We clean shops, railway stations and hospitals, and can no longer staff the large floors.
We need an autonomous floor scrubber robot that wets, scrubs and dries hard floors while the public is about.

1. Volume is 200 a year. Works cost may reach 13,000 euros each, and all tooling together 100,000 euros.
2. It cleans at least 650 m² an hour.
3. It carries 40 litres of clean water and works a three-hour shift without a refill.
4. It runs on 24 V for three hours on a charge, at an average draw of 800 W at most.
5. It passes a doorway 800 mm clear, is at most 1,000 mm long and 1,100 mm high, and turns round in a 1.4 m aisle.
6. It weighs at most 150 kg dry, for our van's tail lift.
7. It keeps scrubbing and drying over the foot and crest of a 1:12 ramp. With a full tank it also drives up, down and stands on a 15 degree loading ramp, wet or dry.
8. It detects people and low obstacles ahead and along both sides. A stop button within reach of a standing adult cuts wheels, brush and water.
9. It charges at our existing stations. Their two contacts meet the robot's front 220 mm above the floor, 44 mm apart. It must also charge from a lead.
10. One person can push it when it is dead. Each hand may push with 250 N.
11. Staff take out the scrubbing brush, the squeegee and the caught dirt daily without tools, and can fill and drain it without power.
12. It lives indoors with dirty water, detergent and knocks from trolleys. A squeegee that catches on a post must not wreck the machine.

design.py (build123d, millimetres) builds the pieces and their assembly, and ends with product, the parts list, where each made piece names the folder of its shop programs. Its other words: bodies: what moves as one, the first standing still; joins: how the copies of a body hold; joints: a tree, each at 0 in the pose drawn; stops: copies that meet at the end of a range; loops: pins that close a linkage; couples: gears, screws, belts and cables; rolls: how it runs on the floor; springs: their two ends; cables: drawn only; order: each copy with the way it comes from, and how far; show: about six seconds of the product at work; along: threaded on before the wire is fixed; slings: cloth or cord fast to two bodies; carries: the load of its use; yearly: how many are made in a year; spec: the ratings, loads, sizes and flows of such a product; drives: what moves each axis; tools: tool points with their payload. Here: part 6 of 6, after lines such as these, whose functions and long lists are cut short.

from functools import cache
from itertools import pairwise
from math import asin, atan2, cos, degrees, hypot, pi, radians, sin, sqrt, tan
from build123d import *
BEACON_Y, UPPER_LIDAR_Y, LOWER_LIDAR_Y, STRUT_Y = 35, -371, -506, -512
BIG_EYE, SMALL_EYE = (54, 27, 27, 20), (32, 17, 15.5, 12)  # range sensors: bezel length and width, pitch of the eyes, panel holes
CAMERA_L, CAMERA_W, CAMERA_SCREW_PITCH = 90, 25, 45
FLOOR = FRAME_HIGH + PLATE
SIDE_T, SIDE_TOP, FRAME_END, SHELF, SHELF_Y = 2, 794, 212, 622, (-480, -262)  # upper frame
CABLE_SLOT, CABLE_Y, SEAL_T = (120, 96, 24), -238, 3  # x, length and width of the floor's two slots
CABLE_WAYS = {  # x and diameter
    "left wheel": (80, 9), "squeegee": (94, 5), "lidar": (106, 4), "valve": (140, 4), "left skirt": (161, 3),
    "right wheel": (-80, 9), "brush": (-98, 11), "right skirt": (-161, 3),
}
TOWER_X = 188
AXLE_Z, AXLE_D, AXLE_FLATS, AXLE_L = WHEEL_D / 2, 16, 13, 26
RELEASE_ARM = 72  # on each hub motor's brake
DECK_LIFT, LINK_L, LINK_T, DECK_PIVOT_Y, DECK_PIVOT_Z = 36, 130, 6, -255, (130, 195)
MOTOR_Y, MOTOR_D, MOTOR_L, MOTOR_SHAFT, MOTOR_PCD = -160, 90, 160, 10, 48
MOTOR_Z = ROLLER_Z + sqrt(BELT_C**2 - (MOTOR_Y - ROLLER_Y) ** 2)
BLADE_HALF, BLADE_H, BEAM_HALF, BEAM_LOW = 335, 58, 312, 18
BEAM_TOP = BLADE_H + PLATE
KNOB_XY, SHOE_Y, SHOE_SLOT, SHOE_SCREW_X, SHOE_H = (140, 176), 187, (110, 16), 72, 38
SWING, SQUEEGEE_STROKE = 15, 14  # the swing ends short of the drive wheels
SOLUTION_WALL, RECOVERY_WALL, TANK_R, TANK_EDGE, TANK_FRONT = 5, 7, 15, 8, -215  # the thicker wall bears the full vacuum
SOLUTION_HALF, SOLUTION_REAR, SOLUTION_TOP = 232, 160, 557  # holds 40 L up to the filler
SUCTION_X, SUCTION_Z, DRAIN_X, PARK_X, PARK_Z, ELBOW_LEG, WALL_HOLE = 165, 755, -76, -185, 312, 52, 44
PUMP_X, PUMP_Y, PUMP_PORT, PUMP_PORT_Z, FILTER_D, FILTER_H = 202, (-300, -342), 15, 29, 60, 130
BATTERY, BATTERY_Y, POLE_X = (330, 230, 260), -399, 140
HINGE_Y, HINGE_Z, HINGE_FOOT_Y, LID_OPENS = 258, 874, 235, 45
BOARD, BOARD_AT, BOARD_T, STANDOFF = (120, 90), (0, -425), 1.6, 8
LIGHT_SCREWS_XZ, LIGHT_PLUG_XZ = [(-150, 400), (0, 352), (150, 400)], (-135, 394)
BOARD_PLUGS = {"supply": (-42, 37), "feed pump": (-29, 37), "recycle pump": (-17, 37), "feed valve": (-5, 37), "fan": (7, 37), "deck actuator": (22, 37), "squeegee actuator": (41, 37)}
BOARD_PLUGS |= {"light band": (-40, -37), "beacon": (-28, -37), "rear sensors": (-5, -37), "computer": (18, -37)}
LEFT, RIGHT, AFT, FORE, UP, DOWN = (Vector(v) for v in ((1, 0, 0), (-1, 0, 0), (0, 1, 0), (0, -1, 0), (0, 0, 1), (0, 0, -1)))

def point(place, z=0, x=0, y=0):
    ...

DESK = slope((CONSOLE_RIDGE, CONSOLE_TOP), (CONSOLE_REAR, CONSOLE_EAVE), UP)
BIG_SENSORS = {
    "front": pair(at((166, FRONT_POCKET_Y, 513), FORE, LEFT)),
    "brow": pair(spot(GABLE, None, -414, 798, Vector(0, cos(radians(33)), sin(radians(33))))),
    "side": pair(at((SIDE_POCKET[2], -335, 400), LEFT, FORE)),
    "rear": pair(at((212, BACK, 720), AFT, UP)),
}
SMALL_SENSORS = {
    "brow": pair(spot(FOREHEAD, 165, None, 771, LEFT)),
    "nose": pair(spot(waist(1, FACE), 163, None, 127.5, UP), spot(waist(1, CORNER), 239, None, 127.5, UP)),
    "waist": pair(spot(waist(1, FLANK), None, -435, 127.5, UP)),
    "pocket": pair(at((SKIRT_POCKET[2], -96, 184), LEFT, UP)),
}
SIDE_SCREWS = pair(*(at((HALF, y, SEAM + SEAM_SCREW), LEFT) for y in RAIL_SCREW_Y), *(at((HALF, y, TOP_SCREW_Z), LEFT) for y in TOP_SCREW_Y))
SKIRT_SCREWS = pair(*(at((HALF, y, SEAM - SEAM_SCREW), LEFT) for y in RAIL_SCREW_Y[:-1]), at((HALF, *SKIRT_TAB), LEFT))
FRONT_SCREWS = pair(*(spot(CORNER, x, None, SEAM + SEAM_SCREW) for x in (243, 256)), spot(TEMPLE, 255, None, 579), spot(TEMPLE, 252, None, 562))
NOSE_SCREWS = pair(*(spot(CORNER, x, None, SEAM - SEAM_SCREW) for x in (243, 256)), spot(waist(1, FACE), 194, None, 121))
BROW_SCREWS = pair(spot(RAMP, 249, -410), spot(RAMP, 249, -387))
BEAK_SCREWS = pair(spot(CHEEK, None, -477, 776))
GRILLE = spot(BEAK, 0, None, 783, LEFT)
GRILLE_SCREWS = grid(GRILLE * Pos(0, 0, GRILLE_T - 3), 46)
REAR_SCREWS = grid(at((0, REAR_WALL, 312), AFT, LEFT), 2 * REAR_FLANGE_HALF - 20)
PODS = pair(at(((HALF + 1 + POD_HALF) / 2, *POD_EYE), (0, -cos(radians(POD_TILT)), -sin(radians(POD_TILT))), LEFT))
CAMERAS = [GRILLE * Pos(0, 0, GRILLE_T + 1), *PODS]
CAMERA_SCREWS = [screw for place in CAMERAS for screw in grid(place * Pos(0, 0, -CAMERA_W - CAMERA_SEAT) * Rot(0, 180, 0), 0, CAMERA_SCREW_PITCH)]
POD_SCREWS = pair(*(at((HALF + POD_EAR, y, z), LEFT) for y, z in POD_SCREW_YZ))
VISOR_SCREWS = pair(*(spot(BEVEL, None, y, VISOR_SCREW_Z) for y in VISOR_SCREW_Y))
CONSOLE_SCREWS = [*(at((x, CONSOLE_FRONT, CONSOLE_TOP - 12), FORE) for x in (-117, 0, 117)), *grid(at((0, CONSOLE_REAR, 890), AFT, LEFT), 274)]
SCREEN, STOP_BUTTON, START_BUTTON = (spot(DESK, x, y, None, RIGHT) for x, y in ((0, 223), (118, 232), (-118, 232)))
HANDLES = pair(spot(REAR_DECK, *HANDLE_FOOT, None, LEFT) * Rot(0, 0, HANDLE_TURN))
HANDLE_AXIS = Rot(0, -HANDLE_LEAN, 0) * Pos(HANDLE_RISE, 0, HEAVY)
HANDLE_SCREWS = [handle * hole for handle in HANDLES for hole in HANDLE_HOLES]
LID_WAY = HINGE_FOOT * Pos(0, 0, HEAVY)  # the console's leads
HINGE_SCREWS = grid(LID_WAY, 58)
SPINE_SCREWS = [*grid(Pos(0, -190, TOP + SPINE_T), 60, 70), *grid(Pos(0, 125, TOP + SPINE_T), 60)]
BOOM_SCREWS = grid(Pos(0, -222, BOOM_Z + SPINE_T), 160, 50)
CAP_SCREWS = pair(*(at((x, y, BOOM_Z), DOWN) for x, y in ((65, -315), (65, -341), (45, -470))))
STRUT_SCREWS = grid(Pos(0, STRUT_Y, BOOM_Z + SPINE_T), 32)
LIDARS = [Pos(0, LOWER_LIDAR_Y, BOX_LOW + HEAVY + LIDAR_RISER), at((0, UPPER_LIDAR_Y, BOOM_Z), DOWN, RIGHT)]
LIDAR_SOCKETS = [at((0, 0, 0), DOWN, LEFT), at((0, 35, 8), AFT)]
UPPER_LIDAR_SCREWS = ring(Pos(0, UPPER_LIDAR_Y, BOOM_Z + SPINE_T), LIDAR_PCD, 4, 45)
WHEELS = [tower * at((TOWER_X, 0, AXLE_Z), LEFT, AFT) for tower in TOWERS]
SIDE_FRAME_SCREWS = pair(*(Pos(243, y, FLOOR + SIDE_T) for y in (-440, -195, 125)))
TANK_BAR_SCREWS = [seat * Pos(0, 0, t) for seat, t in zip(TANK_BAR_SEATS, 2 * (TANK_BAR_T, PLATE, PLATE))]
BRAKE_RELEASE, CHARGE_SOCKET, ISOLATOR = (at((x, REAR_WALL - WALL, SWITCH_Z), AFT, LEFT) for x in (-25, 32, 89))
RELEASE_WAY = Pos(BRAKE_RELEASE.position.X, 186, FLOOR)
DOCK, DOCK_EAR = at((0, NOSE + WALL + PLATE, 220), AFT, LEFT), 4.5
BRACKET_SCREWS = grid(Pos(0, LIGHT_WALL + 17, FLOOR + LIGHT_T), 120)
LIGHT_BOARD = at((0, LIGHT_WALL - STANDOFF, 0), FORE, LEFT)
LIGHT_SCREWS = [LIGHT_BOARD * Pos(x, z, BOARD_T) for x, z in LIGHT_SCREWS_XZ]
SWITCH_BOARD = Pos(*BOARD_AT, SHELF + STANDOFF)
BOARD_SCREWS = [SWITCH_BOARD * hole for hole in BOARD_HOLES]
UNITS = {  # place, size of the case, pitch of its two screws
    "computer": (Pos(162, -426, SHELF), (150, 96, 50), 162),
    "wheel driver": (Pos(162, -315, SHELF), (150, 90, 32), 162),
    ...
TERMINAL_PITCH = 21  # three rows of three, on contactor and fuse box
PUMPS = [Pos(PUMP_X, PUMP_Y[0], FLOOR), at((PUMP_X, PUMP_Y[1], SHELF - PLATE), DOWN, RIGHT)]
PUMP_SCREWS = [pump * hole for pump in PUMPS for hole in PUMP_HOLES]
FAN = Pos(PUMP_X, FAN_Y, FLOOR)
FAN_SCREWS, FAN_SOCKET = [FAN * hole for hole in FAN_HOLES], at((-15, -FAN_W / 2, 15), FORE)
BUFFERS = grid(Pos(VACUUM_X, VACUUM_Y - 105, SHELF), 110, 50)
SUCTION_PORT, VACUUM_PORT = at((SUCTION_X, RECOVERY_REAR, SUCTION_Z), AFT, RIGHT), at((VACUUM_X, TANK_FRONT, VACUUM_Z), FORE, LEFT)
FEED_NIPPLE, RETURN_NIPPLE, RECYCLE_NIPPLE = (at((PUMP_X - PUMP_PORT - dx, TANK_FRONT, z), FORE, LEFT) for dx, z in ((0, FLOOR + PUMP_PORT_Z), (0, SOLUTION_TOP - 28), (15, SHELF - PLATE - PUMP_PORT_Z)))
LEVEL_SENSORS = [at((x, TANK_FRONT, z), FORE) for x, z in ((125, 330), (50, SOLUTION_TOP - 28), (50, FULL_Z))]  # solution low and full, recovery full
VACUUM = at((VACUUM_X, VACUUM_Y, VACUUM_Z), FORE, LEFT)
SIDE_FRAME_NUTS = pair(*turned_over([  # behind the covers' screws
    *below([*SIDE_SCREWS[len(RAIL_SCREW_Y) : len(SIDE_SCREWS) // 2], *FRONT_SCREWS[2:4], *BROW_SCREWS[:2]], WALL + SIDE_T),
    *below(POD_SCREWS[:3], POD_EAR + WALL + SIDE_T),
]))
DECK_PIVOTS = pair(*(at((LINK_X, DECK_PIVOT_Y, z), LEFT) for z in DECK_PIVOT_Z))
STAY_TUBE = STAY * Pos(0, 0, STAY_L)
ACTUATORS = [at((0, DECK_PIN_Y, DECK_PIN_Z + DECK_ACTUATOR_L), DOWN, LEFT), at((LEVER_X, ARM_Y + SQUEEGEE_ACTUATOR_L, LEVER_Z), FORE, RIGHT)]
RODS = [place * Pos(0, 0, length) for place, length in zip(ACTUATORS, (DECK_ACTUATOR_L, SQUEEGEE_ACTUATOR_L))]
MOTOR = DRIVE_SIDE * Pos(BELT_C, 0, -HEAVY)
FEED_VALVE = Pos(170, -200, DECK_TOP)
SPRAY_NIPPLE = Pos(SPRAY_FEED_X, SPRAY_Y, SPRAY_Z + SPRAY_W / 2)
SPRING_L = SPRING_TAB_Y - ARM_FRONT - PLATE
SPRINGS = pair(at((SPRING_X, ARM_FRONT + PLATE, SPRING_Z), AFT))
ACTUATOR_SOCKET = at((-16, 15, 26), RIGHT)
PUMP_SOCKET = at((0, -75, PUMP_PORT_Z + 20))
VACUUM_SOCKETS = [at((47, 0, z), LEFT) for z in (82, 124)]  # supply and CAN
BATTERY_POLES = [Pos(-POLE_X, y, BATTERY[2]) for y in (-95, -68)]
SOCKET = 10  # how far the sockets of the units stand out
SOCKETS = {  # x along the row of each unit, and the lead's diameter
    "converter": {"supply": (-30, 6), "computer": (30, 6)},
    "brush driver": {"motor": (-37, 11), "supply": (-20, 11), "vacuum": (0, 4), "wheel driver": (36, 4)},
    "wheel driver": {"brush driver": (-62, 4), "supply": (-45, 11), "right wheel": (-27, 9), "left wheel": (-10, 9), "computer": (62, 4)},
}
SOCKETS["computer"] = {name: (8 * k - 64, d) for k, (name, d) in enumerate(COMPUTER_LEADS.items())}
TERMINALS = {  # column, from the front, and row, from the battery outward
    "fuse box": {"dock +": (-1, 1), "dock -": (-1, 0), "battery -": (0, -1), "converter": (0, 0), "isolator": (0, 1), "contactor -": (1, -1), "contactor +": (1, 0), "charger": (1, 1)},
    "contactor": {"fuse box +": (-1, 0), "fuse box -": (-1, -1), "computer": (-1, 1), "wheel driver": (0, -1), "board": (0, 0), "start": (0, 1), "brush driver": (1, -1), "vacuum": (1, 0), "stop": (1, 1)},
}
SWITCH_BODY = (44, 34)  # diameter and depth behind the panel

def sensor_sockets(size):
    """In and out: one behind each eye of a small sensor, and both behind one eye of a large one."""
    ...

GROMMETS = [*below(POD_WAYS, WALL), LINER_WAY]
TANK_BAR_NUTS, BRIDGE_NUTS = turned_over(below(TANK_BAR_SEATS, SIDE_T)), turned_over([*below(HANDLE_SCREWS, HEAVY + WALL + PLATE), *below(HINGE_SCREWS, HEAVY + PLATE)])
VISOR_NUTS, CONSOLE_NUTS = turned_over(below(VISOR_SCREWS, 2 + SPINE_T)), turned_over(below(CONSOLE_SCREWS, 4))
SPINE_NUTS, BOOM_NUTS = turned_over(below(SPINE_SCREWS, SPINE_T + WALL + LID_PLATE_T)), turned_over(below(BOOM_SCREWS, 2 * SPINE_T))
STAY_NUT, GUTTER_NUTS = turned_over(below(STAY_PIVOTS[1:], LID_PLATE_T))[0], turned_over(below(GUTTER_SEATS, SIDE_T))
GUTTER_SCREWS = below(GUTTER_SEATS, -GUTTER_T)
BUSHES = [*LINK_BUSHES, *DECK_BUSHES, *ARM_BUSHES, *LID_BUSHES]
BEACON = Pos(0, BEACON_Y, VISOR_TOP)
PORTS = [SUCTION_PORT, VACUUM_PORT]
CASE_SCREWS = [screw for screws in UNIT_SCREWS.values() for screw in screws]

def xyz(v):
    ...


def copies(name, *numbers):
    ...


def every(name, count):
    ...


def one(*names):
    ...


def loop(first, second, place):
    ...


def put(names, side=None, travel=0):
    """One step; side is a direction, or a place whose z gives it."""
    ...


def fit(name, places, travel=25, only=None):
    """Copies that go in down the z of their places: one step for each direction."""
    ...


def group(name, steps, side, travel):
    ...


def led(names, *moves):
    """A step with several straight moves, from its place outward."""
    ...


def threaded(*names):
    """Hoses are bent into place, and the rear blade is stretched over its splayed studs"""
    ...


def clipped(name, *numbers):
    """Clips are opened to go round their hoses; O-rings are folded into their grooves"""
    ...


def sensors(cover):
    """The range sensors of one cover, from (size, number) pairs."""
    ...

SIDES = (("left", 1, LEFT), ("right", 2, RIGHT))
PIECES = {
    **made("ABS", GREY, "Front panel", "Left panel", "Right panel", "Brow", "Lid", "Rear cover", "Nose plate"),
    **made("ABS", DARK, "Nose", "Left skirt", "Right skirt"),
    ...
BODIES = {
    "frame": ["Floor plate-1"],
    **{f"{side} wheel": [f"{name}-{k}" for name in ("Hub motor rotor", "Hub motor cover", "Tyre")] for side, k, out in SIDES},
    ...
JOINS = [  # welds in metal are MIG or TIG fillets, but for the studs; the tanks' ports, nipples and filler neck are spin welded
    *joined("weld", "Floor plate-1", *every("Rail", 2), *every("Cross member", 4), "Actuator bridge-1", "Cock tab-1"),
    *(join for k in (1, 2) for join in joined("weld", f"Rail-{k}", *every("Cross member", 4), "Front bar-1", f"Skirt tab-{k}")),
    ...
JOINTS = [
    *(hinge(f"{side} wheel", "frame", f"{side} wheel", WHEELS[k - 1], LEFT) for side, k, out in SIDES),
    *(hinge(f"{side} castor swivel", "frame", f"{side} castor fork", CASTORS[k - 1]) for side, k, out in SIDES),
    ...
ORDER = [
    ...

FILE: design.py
    put(one("Contactor", "Fuse box", "Silencer"), UP, 280), *fit("Unit screw", CASE_SCREWS, 25, (7, 8, 9, 10)),
    *group("upper frame", [
        put("Shelf-1"), put("Left frame-1", LEFT, 50), put("Right frame-1", RIGHT, 50), put("Stay post-1", LEFT, 20),
        *fit("Tank bar nut", TANK_BAR_NUTS, 10), *fit("Gutter nut", GUTTER_NUTS, 10), *fit("Cover nut", SIDE_FRAME_NUTS, 10), *fit("Grommet", GROMMETS, 10, (1, 2)),
        put("Pump-2", DOWN, 40), *fit("Pump screw", PUMP_SCREWS, 25, (3, 4)),
    ], UP, 600),

    *fit("Frame screw", SIDE_FRAME_SCREWS),
    *group("solution tank", [
        put("Solution tank-1"), put([*every("Tube nipple", 2), *every("Level sensor", 2)], FORE, 30), put("Outlet port-1", DOWN, 20), put(one("Filler neck", "Tank shim"), UP, 30), put("Filler cap-1", UP, 20),
    ], UP, 560),
    led("Pump tube-1", FORE * 20, UP * 60, LEFT * 150), led("Pump-1", FORE * 18, UP * 60, LEFT * 150), *fit("Pump screw", PUMP_SCREWS, 25, (1, 2)), led("Fan-1", UP * 80, LEFT * 150), *fit("Fan screw", FAN_SCREWS, 35),
    led(one("Gas spring rod", "Gas spring tube"), LEFT * 20, AFT * 15, UP * 200), put("Stay screw-1", LEFT, 30),
    *group("recovery tank", [
        put("Recovery tank-1"), *fit("Hose port", PORTS, 35), put("Drain port-1", DOWN, 20), put(["Tube nipple-3", "Level sensor-3"], FORE, 30),
        led(one("Water filter", "Water filter cuff"), AFT * 20, UP * 30, AFT * 140, RIGHT * 172, UP * 270),
        {"group": "basket", "steps": [put("Debris basket-1"), *clipped("Port ring", 1)]}, led("@basket", FORE * 18, RIGHT * SUCTION_X, FORE * 65, UP * 200),
        led("Pipe coupling-1", AFT * 40, LEFT * 150, AFT * 130, UP * 200),
        {"group": "standpipe", "steps": [put("Standpipe-1"), put("Standpipe leg-1", AFT, 30)]}, led("@standpipe", AFT * 20, LEFT * 100, UP * 55, AFT * 76, UP * 240),
        led(one("Float cage", "Float ball", "Float cage cuff"), AFT * 28, UP * 160),
    ], UP, 300),
    put("Tank bar-1", UP, 70), *group("rear bridge", [put("Rear bridge-1"), *fit("Bridge nut", BRIDGE_NUTS, 10)], UP, 70), *fit("Tank bar screw", TANK_BAR_SCREWS),
    led(one("Computer", "Wheel driver"), UP * 20, RIGHT * 40, UP * 220),
    put(["Brush driver-1", "Converter-1", *every("Board standoff", 4)], UP, 220), put([*every("Buffer plate", 8), *every("Buffer rubber", 4)], UP, 220), put(one("Vacuum motor", "Switching board"), UP, 230),
    *fit("Unit screw", CASE_SCREWS, 25, (1, 2, 3, 4, 5, 6, 11, 12)), *fit("Buffer nut", BUFFERS, 15),
    put("Light bracket-1", FORE, 40), *fit("Bracket screw", BRACKET_SCREWS),
    put(copies("Board standoff", 5, 6, 7), FORE, 30), put("Light board-1", FORE, 30), *fit("Board screw", [*BOARD_SCREWS, *LIGHT_SCREWS]),
    *threaded(*one("Vacuum sleeve", "Recycle tube", "Return tube", "Feed tube", "Outlet hose")), *clipped("Sleeve clamp", 1, 2), *clipped("Outlet clamp", 1, 2), *clipped("Tube clamp", *range(1, 8)),
    put("Gutter-1", UP, 70), *fit("Gutter screw", GUTTER_SCREWS),
    put("Hinge bracket-1", UP, 20), *fit("Hinge screw", HINGE_SCREWS, 20), put("Hinge grommet-1", UP, 20),
    *group("nose", [put("Nose-1"), *sensors("Nose-1")], FORE, 120), *fit("Nose screw", NOSE_SCREWS), put("Nose plate-1", FORE, 20),
    *(step for side, k, out in SIDES for step in group(f"{side} skirt", [put(f"{side.title()} skirt-1"), *sensors(f"{side.title()} skirt-1")], out, 110)),
    *fit("Skirt screw", SKIRT_SCREWS),
    *group("front panel", [put("Front panel-1"), put("Light band-1", AFT, 20), *sensors("Front panel-1")], FORE, 240), *fit("Front screw", FRONT_SCREWS),
    *group("brow", [
        put("Brow-1"), *group("front camera", [put("Camera holder-1"), put(one("Depth camera", "Camera glass"), GRILLE, 35), *fit("Camera screw", CAMERA_SCREWS, 15, (1, 2))], AFT, 280),
        put("Grille-1", GRILLE, 15), *fit("Beak screw", [*BEAK_SCREWS, *GRILLE_SCREWS]), *sensors("Brow-1"),
    ], UP, 150),
    *fit("Brow screw", BROW_SCREWS), *group("rear cover", [put("Rear cover-1"), *sensors("Rear cover-1")], AFT, 160), *fit("Rear screw", REAR_SCREWS), put("Hose grommet-1", AFT, 15),
    *group("drain elbow", [put("Elbow-2"), put("Drain plug-1", FORE, 25)], AFT, 60),
    *threaded("Suction hose-1", "Drain hose-1"), *clipped("Hose clamp", 1, 2),  # the hoses go on the tank first, and the cover is threaded over them
    *group("lid", [
        put("Spine-1"), put("Console-1", UP, 150), *fit("Pivot bush", BUSHES, 12, (11, 12)), *fit("Boom nut", BOOM_NUTS, 10), *fit("Visor nut", VISOR_NUTS, 10), *fit("Console nut", CONSOLE_NUTS, 10, (4, 5)),
        put("Lid-1", DOWN, 20), *group("lid plate", [put("Lid plate-1"), *fit("Spine nut", SPINE_NUTS, 10), put("Stay nut-1", STAY_NUT, 10)], DOWN, 70), *fit("Spine screw", SPINE_SCREWS),
        put(one("Lid gasket", "Lid magnet"), DOWN, 60), put("Magnet screw-1", UP, 25),
        *group("boom", [
            put("Boom-1"), put(["Visor strut-1", "Lidar base-2", "Lidar window-2"], DOWN, 20), *fit("Upper lidar screw", UPPER_LIDAR_SCREWS), *fit("Cap screw", [*STRUT_SCREWS, *CAP_SCREWS], 25, (1, 2)),
        ], UP, 90),
        *fit("Boom screw", BOOM_SCREWS),
        *group("visor", [put("Visor-1"), put("Beacon-1", UP, 20), put("Panel nut-3", DOWN, 15)], UP, 40), *fit("Visor screw", VISOR_SCREWS),
        put("Visor cap-1", UP, 40), *fit("Cap screw", [*STRUT_SCREWS, *CAP_SCREWS], 25, range(3, 9)),
    ], UP, 120),
    *(led(f"Pivot screw-{k}", out * 25, UP * 150) for side, k, out in SIDES), put("Stay screw-2", RIGHT, 60),
    put(every("Handle spacer", 4), UP, 10),
    *(step for side, k, out in SIDES for step in (
        *group(f"{side} handle", [put(f"Handle bracket-{k}"), put(f"Handle tube-{k}", HANDLES[k - 1] * HANDLE_AXIS, 20), put(f"Grip-{k}", HANDLES[k - 1] * HANDLE_AXIS, 140)], UP, 20),
    )),
    *fit("Handle screw", HANDLE_SCREWS, 22),
    *(step for side, k, out in SIDES for step in (
        *group(f"{side} panel", [put(f"{side.title()} panel-1"), *sensors(f"{side.title()} panel-1")], out, 110),
        *group(f"{side} pod", [put(f"{side.title()} pod-1"), put([f"Depth camera-{k + 1}", f"Camera glass-{k + 1}"], PODS[k - 1], 60), *fit("Camera screw", CAMERA_SCREWS, 15, (2 * k + 1, 2 * k + 2))], out, 20),
    )),
    *fit("Side screw", SIDE_SCREWS), *fit("Pod screw", POD_SCREWS),
    *group("console panel", [
        put("Console panel-1"), *fit("Console nut", CONSOLE_NUTS, 10, (1, 2, 3)), put("Touch screen-1", SCREEN, 35), put(one("Emergency stop", "Emergency stop head"), SCREEN, 55), put(one("Start button", "Start button head"), SCREEN, 55),
        put(every("Panel nut", 2), -DESK.z_dir, 46),
    ], UP, 150),
    *fit("Console screw", CONSOLE_SCREWS),
]


def cable(d, *corners, finish="black rubber"):
    """A lead through its corners, which are rounded; a name among them says on which body it goes on."""
    bodies, points, body = [], [], "frame"
    for corner in corners:
        if isinstance(corner, str):
            body = corner
        else:
            bodies.append(body)
            points.append(Vector(corner))
    runs = [b - a for a, b in pairwise(points)]
    room = [run.length / (1 if k in (0, len(runs) - 1) else 2) for k, run in enumerate(runs)]
    through = [(bodies[0], points[0], runs[0])]
    for k, (a, b) in enumerate(pairwise(runs), 1):
        back = min(5 * d * tan(radians(a.get_angle(b)) / 2), room[k - 1], room[k])
        through += [(bodies[k], points[k] - a.normalized() * back, a), (bodies[k], points[k] + b.normalized() * back, b)]
    through.append((bodies[-1], points[-1], runs[-1]))
    through = through[:1] + [b for a, b in pairwise(through) if (b[1] - a[1]).length > 1]
    return {"d": d, "finish": finish, "through": [[on, xyz(p), xyz(run.normalized())] for on, p, run in through]}


def socket(name, lead, rise):
    """Out of a socket or terminal on top of a unit, and up to height rise."""
    place, (length, width, height), pitch = UNITS[name]
    x, y = (SOCKETS[name][lead][0], width / 2 - 13) if name in SOCKETS else (TERMINAL_PITCH * k for k in TERMINALS[name][lead])
    p = point(place, height + SOCKET - 2, x, y)
    return [p, Vector(p.X, p.Y, rise)]


def plug(name, rise):
    p = point(SWITCH_BOARD, BOARD_T + 7, *BOARD_PLUGS[name])
    return [p, Vector(p.X, p.Y, rise)]


def into(corners):
    return corners[::-1]


def riser(x, y, start, end):
    """Up or down between the shelf and the tanks."""
    return [(x, y, start), (x, y, end)]


def through_floor(name, start, end):
    """Down through its hole in a cable seal."""
    return riser(CABLE_WAYS[name][0], CABLE_Y, start, end)


def tail(place, depth, stub, x=0, y=0):
    """Out of the back of a unit that sits in a panel."""
    return [point(place, -depth, x, y), point(place, -depth - stub, x, y)]


def out_of(place, stub):
    """Out of a socket."""
    return [point(place, -2), point(place, stub)]


def sensor_chain(side, k, out):
    """RS-485 and 5 V from sensor to sensor down one side. Between two covers the lead hangs in a bight, so that either comes off far enough to unplug it."""
    big = lambda name, n, stub=14: tail(BIG_SENSORS[name][k - 1], 12, stub, *sensor_sockets(BIG_EYE)[n if k == 1 else 1 - n])
    small = lambda place, n, stub=13: tail(place, 12, stub, *sensor_sockets(SMALL_EYE)[n])
    via = lambda *points: [(out.X * x, y, z) for x, y, z in points]
    brow, pocket_, waist_ = (SMALL_SENSORS[name][k - 1] for name in ("brow", "pocket", "waist"))
    nose, corner = SMALL_SENSORS["nose"][2 * k - 2 : 2 * k]
    return [cable(3, *corners, finish="grey rubber") for corners in (
        [*socket("computer", f"{side} chain", 790 - 6 * k), *via((70, -420, 790 - 6 * k), (70, -440, 758)), *into(small(brow, 1))],
        [*small(brow, 0), *into(big("brow", 0))],
        [*big("brow", 1), *via((242, -450, 725), (242, -480, 640), (226, -506, 590), (90, -506, 590), (90, -506, 566), (179, -508, 566)), *into(big("front", 0, 22))],
        [*big("front", 1, 22), *via((257, -500, 500), (257, -470, 330), (257, -430, 330), (257, -420, 446), (243, -372, 432)), *into(big("side", 1))],
        [*big("side", 0), *via((244, -362, 372), (258, -400, 315), (258, -290, 315), (245, CABLE_Y, 356)), *through_floor(f"{side} skirt", 356, 256), *via((236, -190, 262), (236, -106, 262), (222, -104, 225)), *into(small(pocket_, 0, 20))],
        [*small(pocket_, 1, 28), *via((212, -110, 235), (243, -112, 272), (243, -300, 272), (243, -325, 228), (236, -435, 228)), *into(small(waist_, 0))],
        [*small(waist_, 1), *via((232, -460, 125), (236, -465, 225), (236, -495, 225)), *into(small(corner, 0))],
        [*small(corner, 1), *into(small(nose, 1))],
    )]


def console_lead(d, start, k, over, *end):
    """It crosses the recovery tank at height over, and goes up through the hinge."""
    way_in = point(LID_WAY * Rot(0, 0, 72 * k), x=7)
    side = 1 if Vector(start[-1]).X > 0 else -1
    return cable(d, *start, (side * 150, way_in.Y - 10, over), (way_in.X, way_in.Y, over), "lid", (way_in.X, way_in.Y, 880 + 19 * (k in (2, 3))), *end)


def left_lane(x, z):
    return [(x, -300, z), (x, 195, z)]


def right_lane(x, z):
    """From the contactor to the rear, above the side panel's sensor."""
    return [(x, -350, z), *riser(x, -250, z, 632), (x, 170, 632), (x + 80, 205, 770)]


def to_rear_wall(z, y, place, r=SWITCH_BODY[0] / 2):
    """Between the solution tank and the right frame, and across to a unit on the floor's rear flange."""
    return [(-241, -440, z), (-241, y, z - 40), (place.position.X, y, z - 40), (place.position.X, y, place.position.Z + r)]


# Rails. The battery's, the isolator's, the dock's and the contactor's leads are single, red and black; every other cable holds both poles.
#   24 V battery (LiFePO4, 100 Ah, 100 A fuse on its pole, 16 mm2): through the isolator, whose key is outside, to the fuse box
#   on the fuse box: the dock's contacts (fused 60 A, 10 mm2), the charging socket (30 A, 2 x 4 mm2), the converter (10 A, 2 x 1 mm2) and the contactor (16 mm2)
#   24 V switched (contactor unit, 100 A): wheel driver (fused 30 A) and brush driver (25 A), each 2 x 4 mm2; vacuum motor (20 A, 2 x 2.5 mm2); switching board (7.5 A, 2 x 1 mm2)
#   12 V 10 A and 5 V 5 A (converter, ahead of the contactor): computer, screen, lidars, cameras, level sensors, and range sensors but for the two in the rear cover
# Drivers and inputs
#   hub motors with their encoders and brakes: wheel driver, held to 15 A each; one hybrid cable each, 3 x 1.5 mm2 and signals, through the axle
#   brush motor with its Hall sensors: brush driver, 3 x 2.5 mm2 and signals;  vacuum motor: its own driver;  all three drivers on the computer's CAN
#   both actuators (bridges, potentiometers), both pumps, feed valve, fan, light band, beacon: switching board, worked by the computer
#   emergency stop: two closed contacts hold the contactor's safety relay, so it cuts wheels, brush, vacuum and pumps, and the brakes fall in
#   start button: resets that relay, which the computer enables and reads
#   brake release: two Bowden cables free the wheels without power; while it is turned, its switch bars the drive
#   screen, lidars, cameras, three level sensors, two chains of range sensors and the dock's relay: computer
#   both range sensors in the rear cover: switching board, which makes their 5 V and passes them on to the computer
RED, LOOP = "red rubber", SHELF + 94  # the leads loop over the units on the shelf
POLES = (("+", RED, 1), ("-", "black rubber", -1))
MINUS, PLUS = (point(Pos(0, BATTERY_Y, FLOOR) * pole, 5, -10) for pole in BATTERY_POLES)
CABLES = [
    cable(9, MINUS, *into(socket("fuse box", "battery -", MINUS.Z + 16))),
    cable(9, PLUS, (-241, PLUS.Y, PLUS.Z), *to_rear_wall(492, 184, ISOLATOR), finish=RED),
    cable(9, *socket("fuse box", "isolator", 478), *to_rear_wall(478, 200, ISOLATOR), finish=RED),
    cable(11, *socket("fuse box", "charger", 458), *to_rear_wall(458, 192, CHARGE_SOCKET, 12)),
    *(cable(8, point(DOCK, 12, -42, 6 * s), (-175 - 6 * s, -551, 220 - 6 * s), (-175 - 6 * s, -544, 430 + 6 * s), *into(socket("fuse box", f"dock {pole}", 430 + 6 * s)), finish=colour) for pole, colour, s in POLES),
    *(cable(9, *socket("fuse box", f"contactor {pole}", 460), *into(socket("contactor", f"fuse box {pole}", 460)), finish=colour) for pole, colour, s in POLES),
    cable(6, *socket("fuse box", "converter", SHELF + 5), (-196, -478, SHELF + 62), *into(socket("converter", "supply", SHELF + 62))),
    cable(6, *socket("converter", "computer", LOOP), *into(socket("computer", "supply", LOOP))),
    cable(11, *socket("contactor", "wheel driver", 598), (121, -290, 598), *riser(121, -223, 598, LOOP - 14), *into(socket("wheel driver", "supply", LOOP - 14))),
    cable(11, *socket("contactor", "brush driver", 580), (-58, -290, 580), *riser(-58, -225, 580, LOOP - 14), *into(socket("brush driver", "supply", LOOP - 14))),
    cable(9, *socket("contactor", "vacuum", 564), (-115, -290, 564), *riser(-115, -245, 564, 645), (-66, -300, 645), (-66, -372, 670), *into(out_of(VACUUM * VACUUM_SOCKETS[0], 37))),
    cable(6, *socket("contactor", "board", 611), (-190, -368, 611), (-42, -290, 611), *riser(-42, -232, 611, LOOP + 36), *into(plug("supply", LOOP + 36))),
    cable(9, *socket("wheel driver", "left wheel", LOOP + 2), *through_floor("left wheel", LOOP + 2, 226), (120, 0, 226), (120, 0, AXLE_Z), (TOWER_X - AXLE_L, 0, AXLE_Z)),
    cable(9, *socket("wheel driver", "right wheel", LOOP + 16), (40, -270, LOOP + 16), *through_floor("right wheel", LOOP + 16, 226), (-40, -195, 226), (-40, -90, 226), (-120, 0, 160), (-120, 0, AXLE_Z), (AXLE_L - TOWER_X, 0, AXLE_Z)),
    cable(11, *socket("brush driver", "motor", LOOP), *through_floor("brush", LOOP, 270), "deck", (-98, CABLE_Y, 150), (-20, -215, 150), (-20, MOTOR_Y, MOTOR_Z), point(MOTOR, 4 - MOTOR_L)),
    cable(4, *plug("feed pump", LOOP + 30), *riser(-29, -245, LOOP + 30, 440), (-29, -272, 420), (PUMP_X, -272, 420), *into(out_of(PUMPS[0] * PUMP_SOCKET, 84))),
    cable(4, *plug("recycle pump", LOOP + 30), *riser(-17, -245, LOOP + 30, 520), (-17, -272, 500), (PUMP_X, -272, 500), *into(out_of(PUMPS[1] * PUMP_SOCKET, 69))),
    cable(4, *plug("feed valve", LOOP + 36), (-5, -290, LOOP + 36), *through_floor("valve", LOOP + 36, 250), "deck", (170, -200, 205), point(FEED_VALVE, 52)),
    cable(4, *plug("fan", LOOP + 28), *riser(7, -245, LOOP + 28, 470), (7, -272, 450), (180, -272, 450), (180, -482, 450), *into(out_of(FAN * FAN_SOCKET, 20))),
    cable(5, *plug("deck actuator", LOOP + 28), *riser(22, -245, LOOP + 28, 400), (-36, -268, 390), "deck actuator", *into(out_of(ACTUATORS[0] * ACTUATOR_SOCKET, 20))),
    cable(5, *plug("squeegee actuator", LOOP + 28), (41, -290, LOOP + 28), *through_floor("squeegee", LOOP + 28, 206), "squeegee actuator", *into(out_of(ACTUATORS[1] * ACTUATOR_SOCKET, 33))),
    cable(4, *plug("light band", SHELF + 39), *riser(-40, -490, SHELF + 39, 590), *riser(-40, -524, 556, LIGHT_PLUG_XZ[1]), (LIGHT_PLUG_XZ[0], -524, LIGHT_PLUG_XZ[1]), point(LIGHT_BOARD, 0, *LIGHT_PLUG_XZ)),
    cable(4, *plug("computer", LOOP + 10), *into(socket("computer", "board", LOOP + 10))),
    cable(4, *socket("computer", "wheel driver", LOOP - 10), *into(socket("wheel driver", "computer", LOOP - 10))),
    cable(4, *socket("wheel driver", "brush driver", LOOP - 28), *into(socket("brush driver", "wheel driver", LOOP - 28))),
    cable(4, *socket("brush driver", "vacuum", LOOP + 2), (-66, -345, LOOP + 2), *into(out_of(VACUUM * VACUUM_SOCKETS[1], 20))),
    cable(4, *socket("computer", "contactor", LOOP - 16), (68, -450, LOOP - 20), (68, -488, 645), (68, -488, 608), (-223, -450, 608), *into(socket("contactor", "computer", 580))),
    cable(3, *socket("computer", "dock", LOOP - 10), (76, -455, LOOP - 16), *riser(76, -490, 645, 600), *riser(76, -524, 556, 340), *riser(176, -546, 330, 220), point(DOCK, 12, 42)),
    cable(4, *socket("computer", "front camera", 770), *into(tail(CAMERAS[0], CAMERA_W, 40))),
    cable(4, *socket("computer", "left camera", 761), (252, -300, 761), (252, 190, 761), *into(tail(PODS[0], CAMERA_W, 29))),
    cable(4, *socket("computer", "right camera", 768), (126, -252, 768), (-252, -252, 761), (-252, 190, 761), *into(tail(PODS[1], CAMERA_W, 29))),
    cable(4, *socket("computer", "lidar", LOOP + 22), (170, -330, LOOP + 22), *through_floor("lidar", LOOP + 22, 215), (106, -330, 215), *into(out_of(LIDARS[0] * LIDAR_SOCKETS[1], 40))),
    cable(3, *socket("computer", "solution low", LOOP + 12), (178, -300, LOOP + 12), *riser(152, -254, LOOP + 12, 380), *into(out_of(LEVEL_SENSORS[0] * Pos(0, 0, 16), 23))),
    cable(3, *socket("computer", "solution full", LOOP + 44), (150, -330, LOOP + 44), *riser(50, -254, LOOP + 44, LEVEL_SENSORS[1].position.Z), point(LEVEL_SENSORS[1], 14)),
    cable(3, *socket("computer", "recovery full", 776), (140, -340, 776), *into(out_of(LEVEL_SENSORS[2] * Pos(0, 0, 16), 60))),
    cable(3, *socket("computer", "brake release", LOOP + 22), *riser(241, -250, LOOP + 22, 400), (241, 172, 400), (-25, 172, 385), point(BRAKE_RELEASE, -25, 0, -SWITCH_BODY[0] / 2)),
    *(cable(5, point(RELEASE_WAY, 12, 3.5 * out.X), point(RELEASE_WAY, -35, 3.5 * out.X), (130 * out.X, 180, 240), *(point(WHEELS[k - 1], 3.5, x * out.X, RELEASE_ARM) for x in (150, 6))) for side, k, out in SIDES),
    console_lead(4, [*socket("contactor", "stop", 520), *right_lane(-254, 520)], 2, 812, *into(tail(STOP_BUTTON, 48, 24))),
    console_lead(3, [*socket("contactor", "start", 530), *right_lane(-262, 530)], 3, 804, *into(tail(START_BUTTON, 48, 24))),
    console_lead(4, [*socket("computer", "screen", 776), *left_lane(226, 776)], 1, 812, *into(tail(SCREEN, 26, 34))),
    console_lead(3, [*plug("beacon", 784), (60, -380, 784), *left_lane(221, 784)], 4, 804, (-6, BEACON_Y, 880), point(BEACON, -14, -6)),
    console_lead(4, [*socket("computer", "upper lidar", 770), *left_lane(240, 770)], 0, 820, (4, -215, 880), (4, -275, 918), (0, UPPER_LIDAR_Y, 918), LIDARS[1].position),
    *(lead for side in SIDES for lead in sensor_chain(*side)),
    cable(3, *plug("rear sensors", 750), (62, -400, 750), *left_lane(230, 750), (230, 225, 695), (216, 245, 695), *into(tail(BIG_SENSORS["rear"][0], 12, 14, *sensor_sockets(BIG_EYE)[0])), finish="grey rubber"),
    cable(3, *tail(BIG_SENSORS["rear"][0], 12, 14, *sensor_sockets(BIG_EYE)[1]), (207, 256, 806), (-207, 256, 806), *into(tail(BIG_SENSORS["rear"][1], 12, 14, *sensor_sockets(BIG_EYE)[0])), finish="grey rubber"),
]

product = {
    "name": "R2B autonomous floor scrubber robot",
    "yearly": 200,
    "pieces": PIECES,
    "bodies": BODIES,
    "joins": JOINS,
    "joints": JOINTS,
    "stops": [{"joint": "squeegee swing", "at": at_, "between": ["Carrier-1", "Lift arm-1"]} for at_ in (-SWING, SWING)] + [{"joint": "lid", "at": 0, "between": ["Lid magnet-1", "Tank bar-1"]}],
    "loops": [
        *(loop(f"{side} link", "deck", DECK_PIVOTS[2 * k - 1]) for side, k, out in SIDES),
        # each rod's pin hangs its load in the end of a slot; at work it goes on into the slot, and deck and squeegee float
        loop("deck rod", "deck", RODS[0]), loop("squeegee rod", "lift arm", RODS[1]),
        loop("stay tube", "lid", STAY_TUBE),
    ],
    "couples": [{"follows": "brush rotor", "drive": "roller", "between": ["Motor pulley-1", "Roller pulley-1"], "belt": "Timing belt-1"}],
    "springs": [{"copy": f"Centring spring-{k}", "from": ["lift arm", xyz(place)], "to": ["squeegee", xyz(point(place, SPRING_L))]} for k, place in enumerate(SPRINGS, 1)],
    "slings": [["Suction hose-1", "frame", "squeegee"], ["Feed tube-1", "frame", "deck"]],  # hoses that bend between two bodies
    "rolls": {"along": xyz(FORE), "wheels": [[f"{side} {joint}", f"{copy}-{k}"] for joint, copy in (("wheel", "Tyre"), ("castor wheel", "Castor wheel"), ("trailing wheel", "Trailing wheel")) for side, k, out in SIDES]},
    "drives": [
        *({"joint": f"{side} wheel", "by": [f"Hub motor stator-{k}", f"Hub motor rotor-{k}"], "rated": 20, "peak": 30, "speed": 360, "brake": True} for side, k, out in SIDES),
        {"joint": "roller", "by": one("Brush motor stator", "Brush motor rotor"), "rated": 4, "peak": 8, "speed": 4200},
        # the actuators hold by their self-locking screws, and have no brake besides
        *({"joint": f"{name} lift", "by": [f"Actuator housing-{k}", f"Actuator rod-{k}"], "rated": 500, "peak": 500, "speed": 10, "brake": True} for k, name in ((1, "deck"), (2, "squeegee"))),
    ],
    "tools": [{"on": "Solution tank-1", "at": [0, (TANK_FRONT + SOLUTION_REAR) / 2, (FLOOR + SOLUTION_TOP) / 2], "payload_kg": 40}],  # its water
    "cables": CABLES,
    "order": ORDER,
    "show": [
        {"move": {"deck lift": DECK_LIFT, "squeegee lift": SQUEEGEE_STROKE}, "seconds": 0.7},
        {"move": {"deck lift": 0, "squeegee lift": 0, "roller": 360}, "seconds": 0.7},
        {"light": True, "seconds": 0.3},
        {"move": {"roll": 350, "roller": 1800, "squeegee swing": 10}, "seconds": 1.3, "steady": True},
        {"move": {"roll": 700, "roller": 3240, "squeegee swing": 0}, "seconds": 1.3, "steady": True},
        {"move": {"lid": LID_OPENS}, "seconds": 1},
        {"move": {"lid": 0}, "seconds": 0.8},
    ],
    "carries": [{"on": ["Solution tank-1"], "newtons": 400}],
    "spec": {
        "size": [2 * BLADE_HALF, 860, 980], "grams": 128000, "volts": 24, "watts": 800, "run_hours": 3,
        "loads": [{"on": f"Grip-{k}", "newtons": 250, "way": xyz(FORE)} for k in (1, 2)],
        "flows": [
            {"of": "water", "bar": 0.5, "in": xyz(point(FEED_NIPPLE, -5)), "out": xyz(point(SPRAY_NIPPLE, 3)), "bore": 4},
            {"of": "air", "bar": 0.1, "in": [0, SHOE_Y, BEAM_TOP + 2], "out": xyz(point(SUCTION_PORT, -10)), "bore": 15},  # under the room's pressure
        ],
    },
}
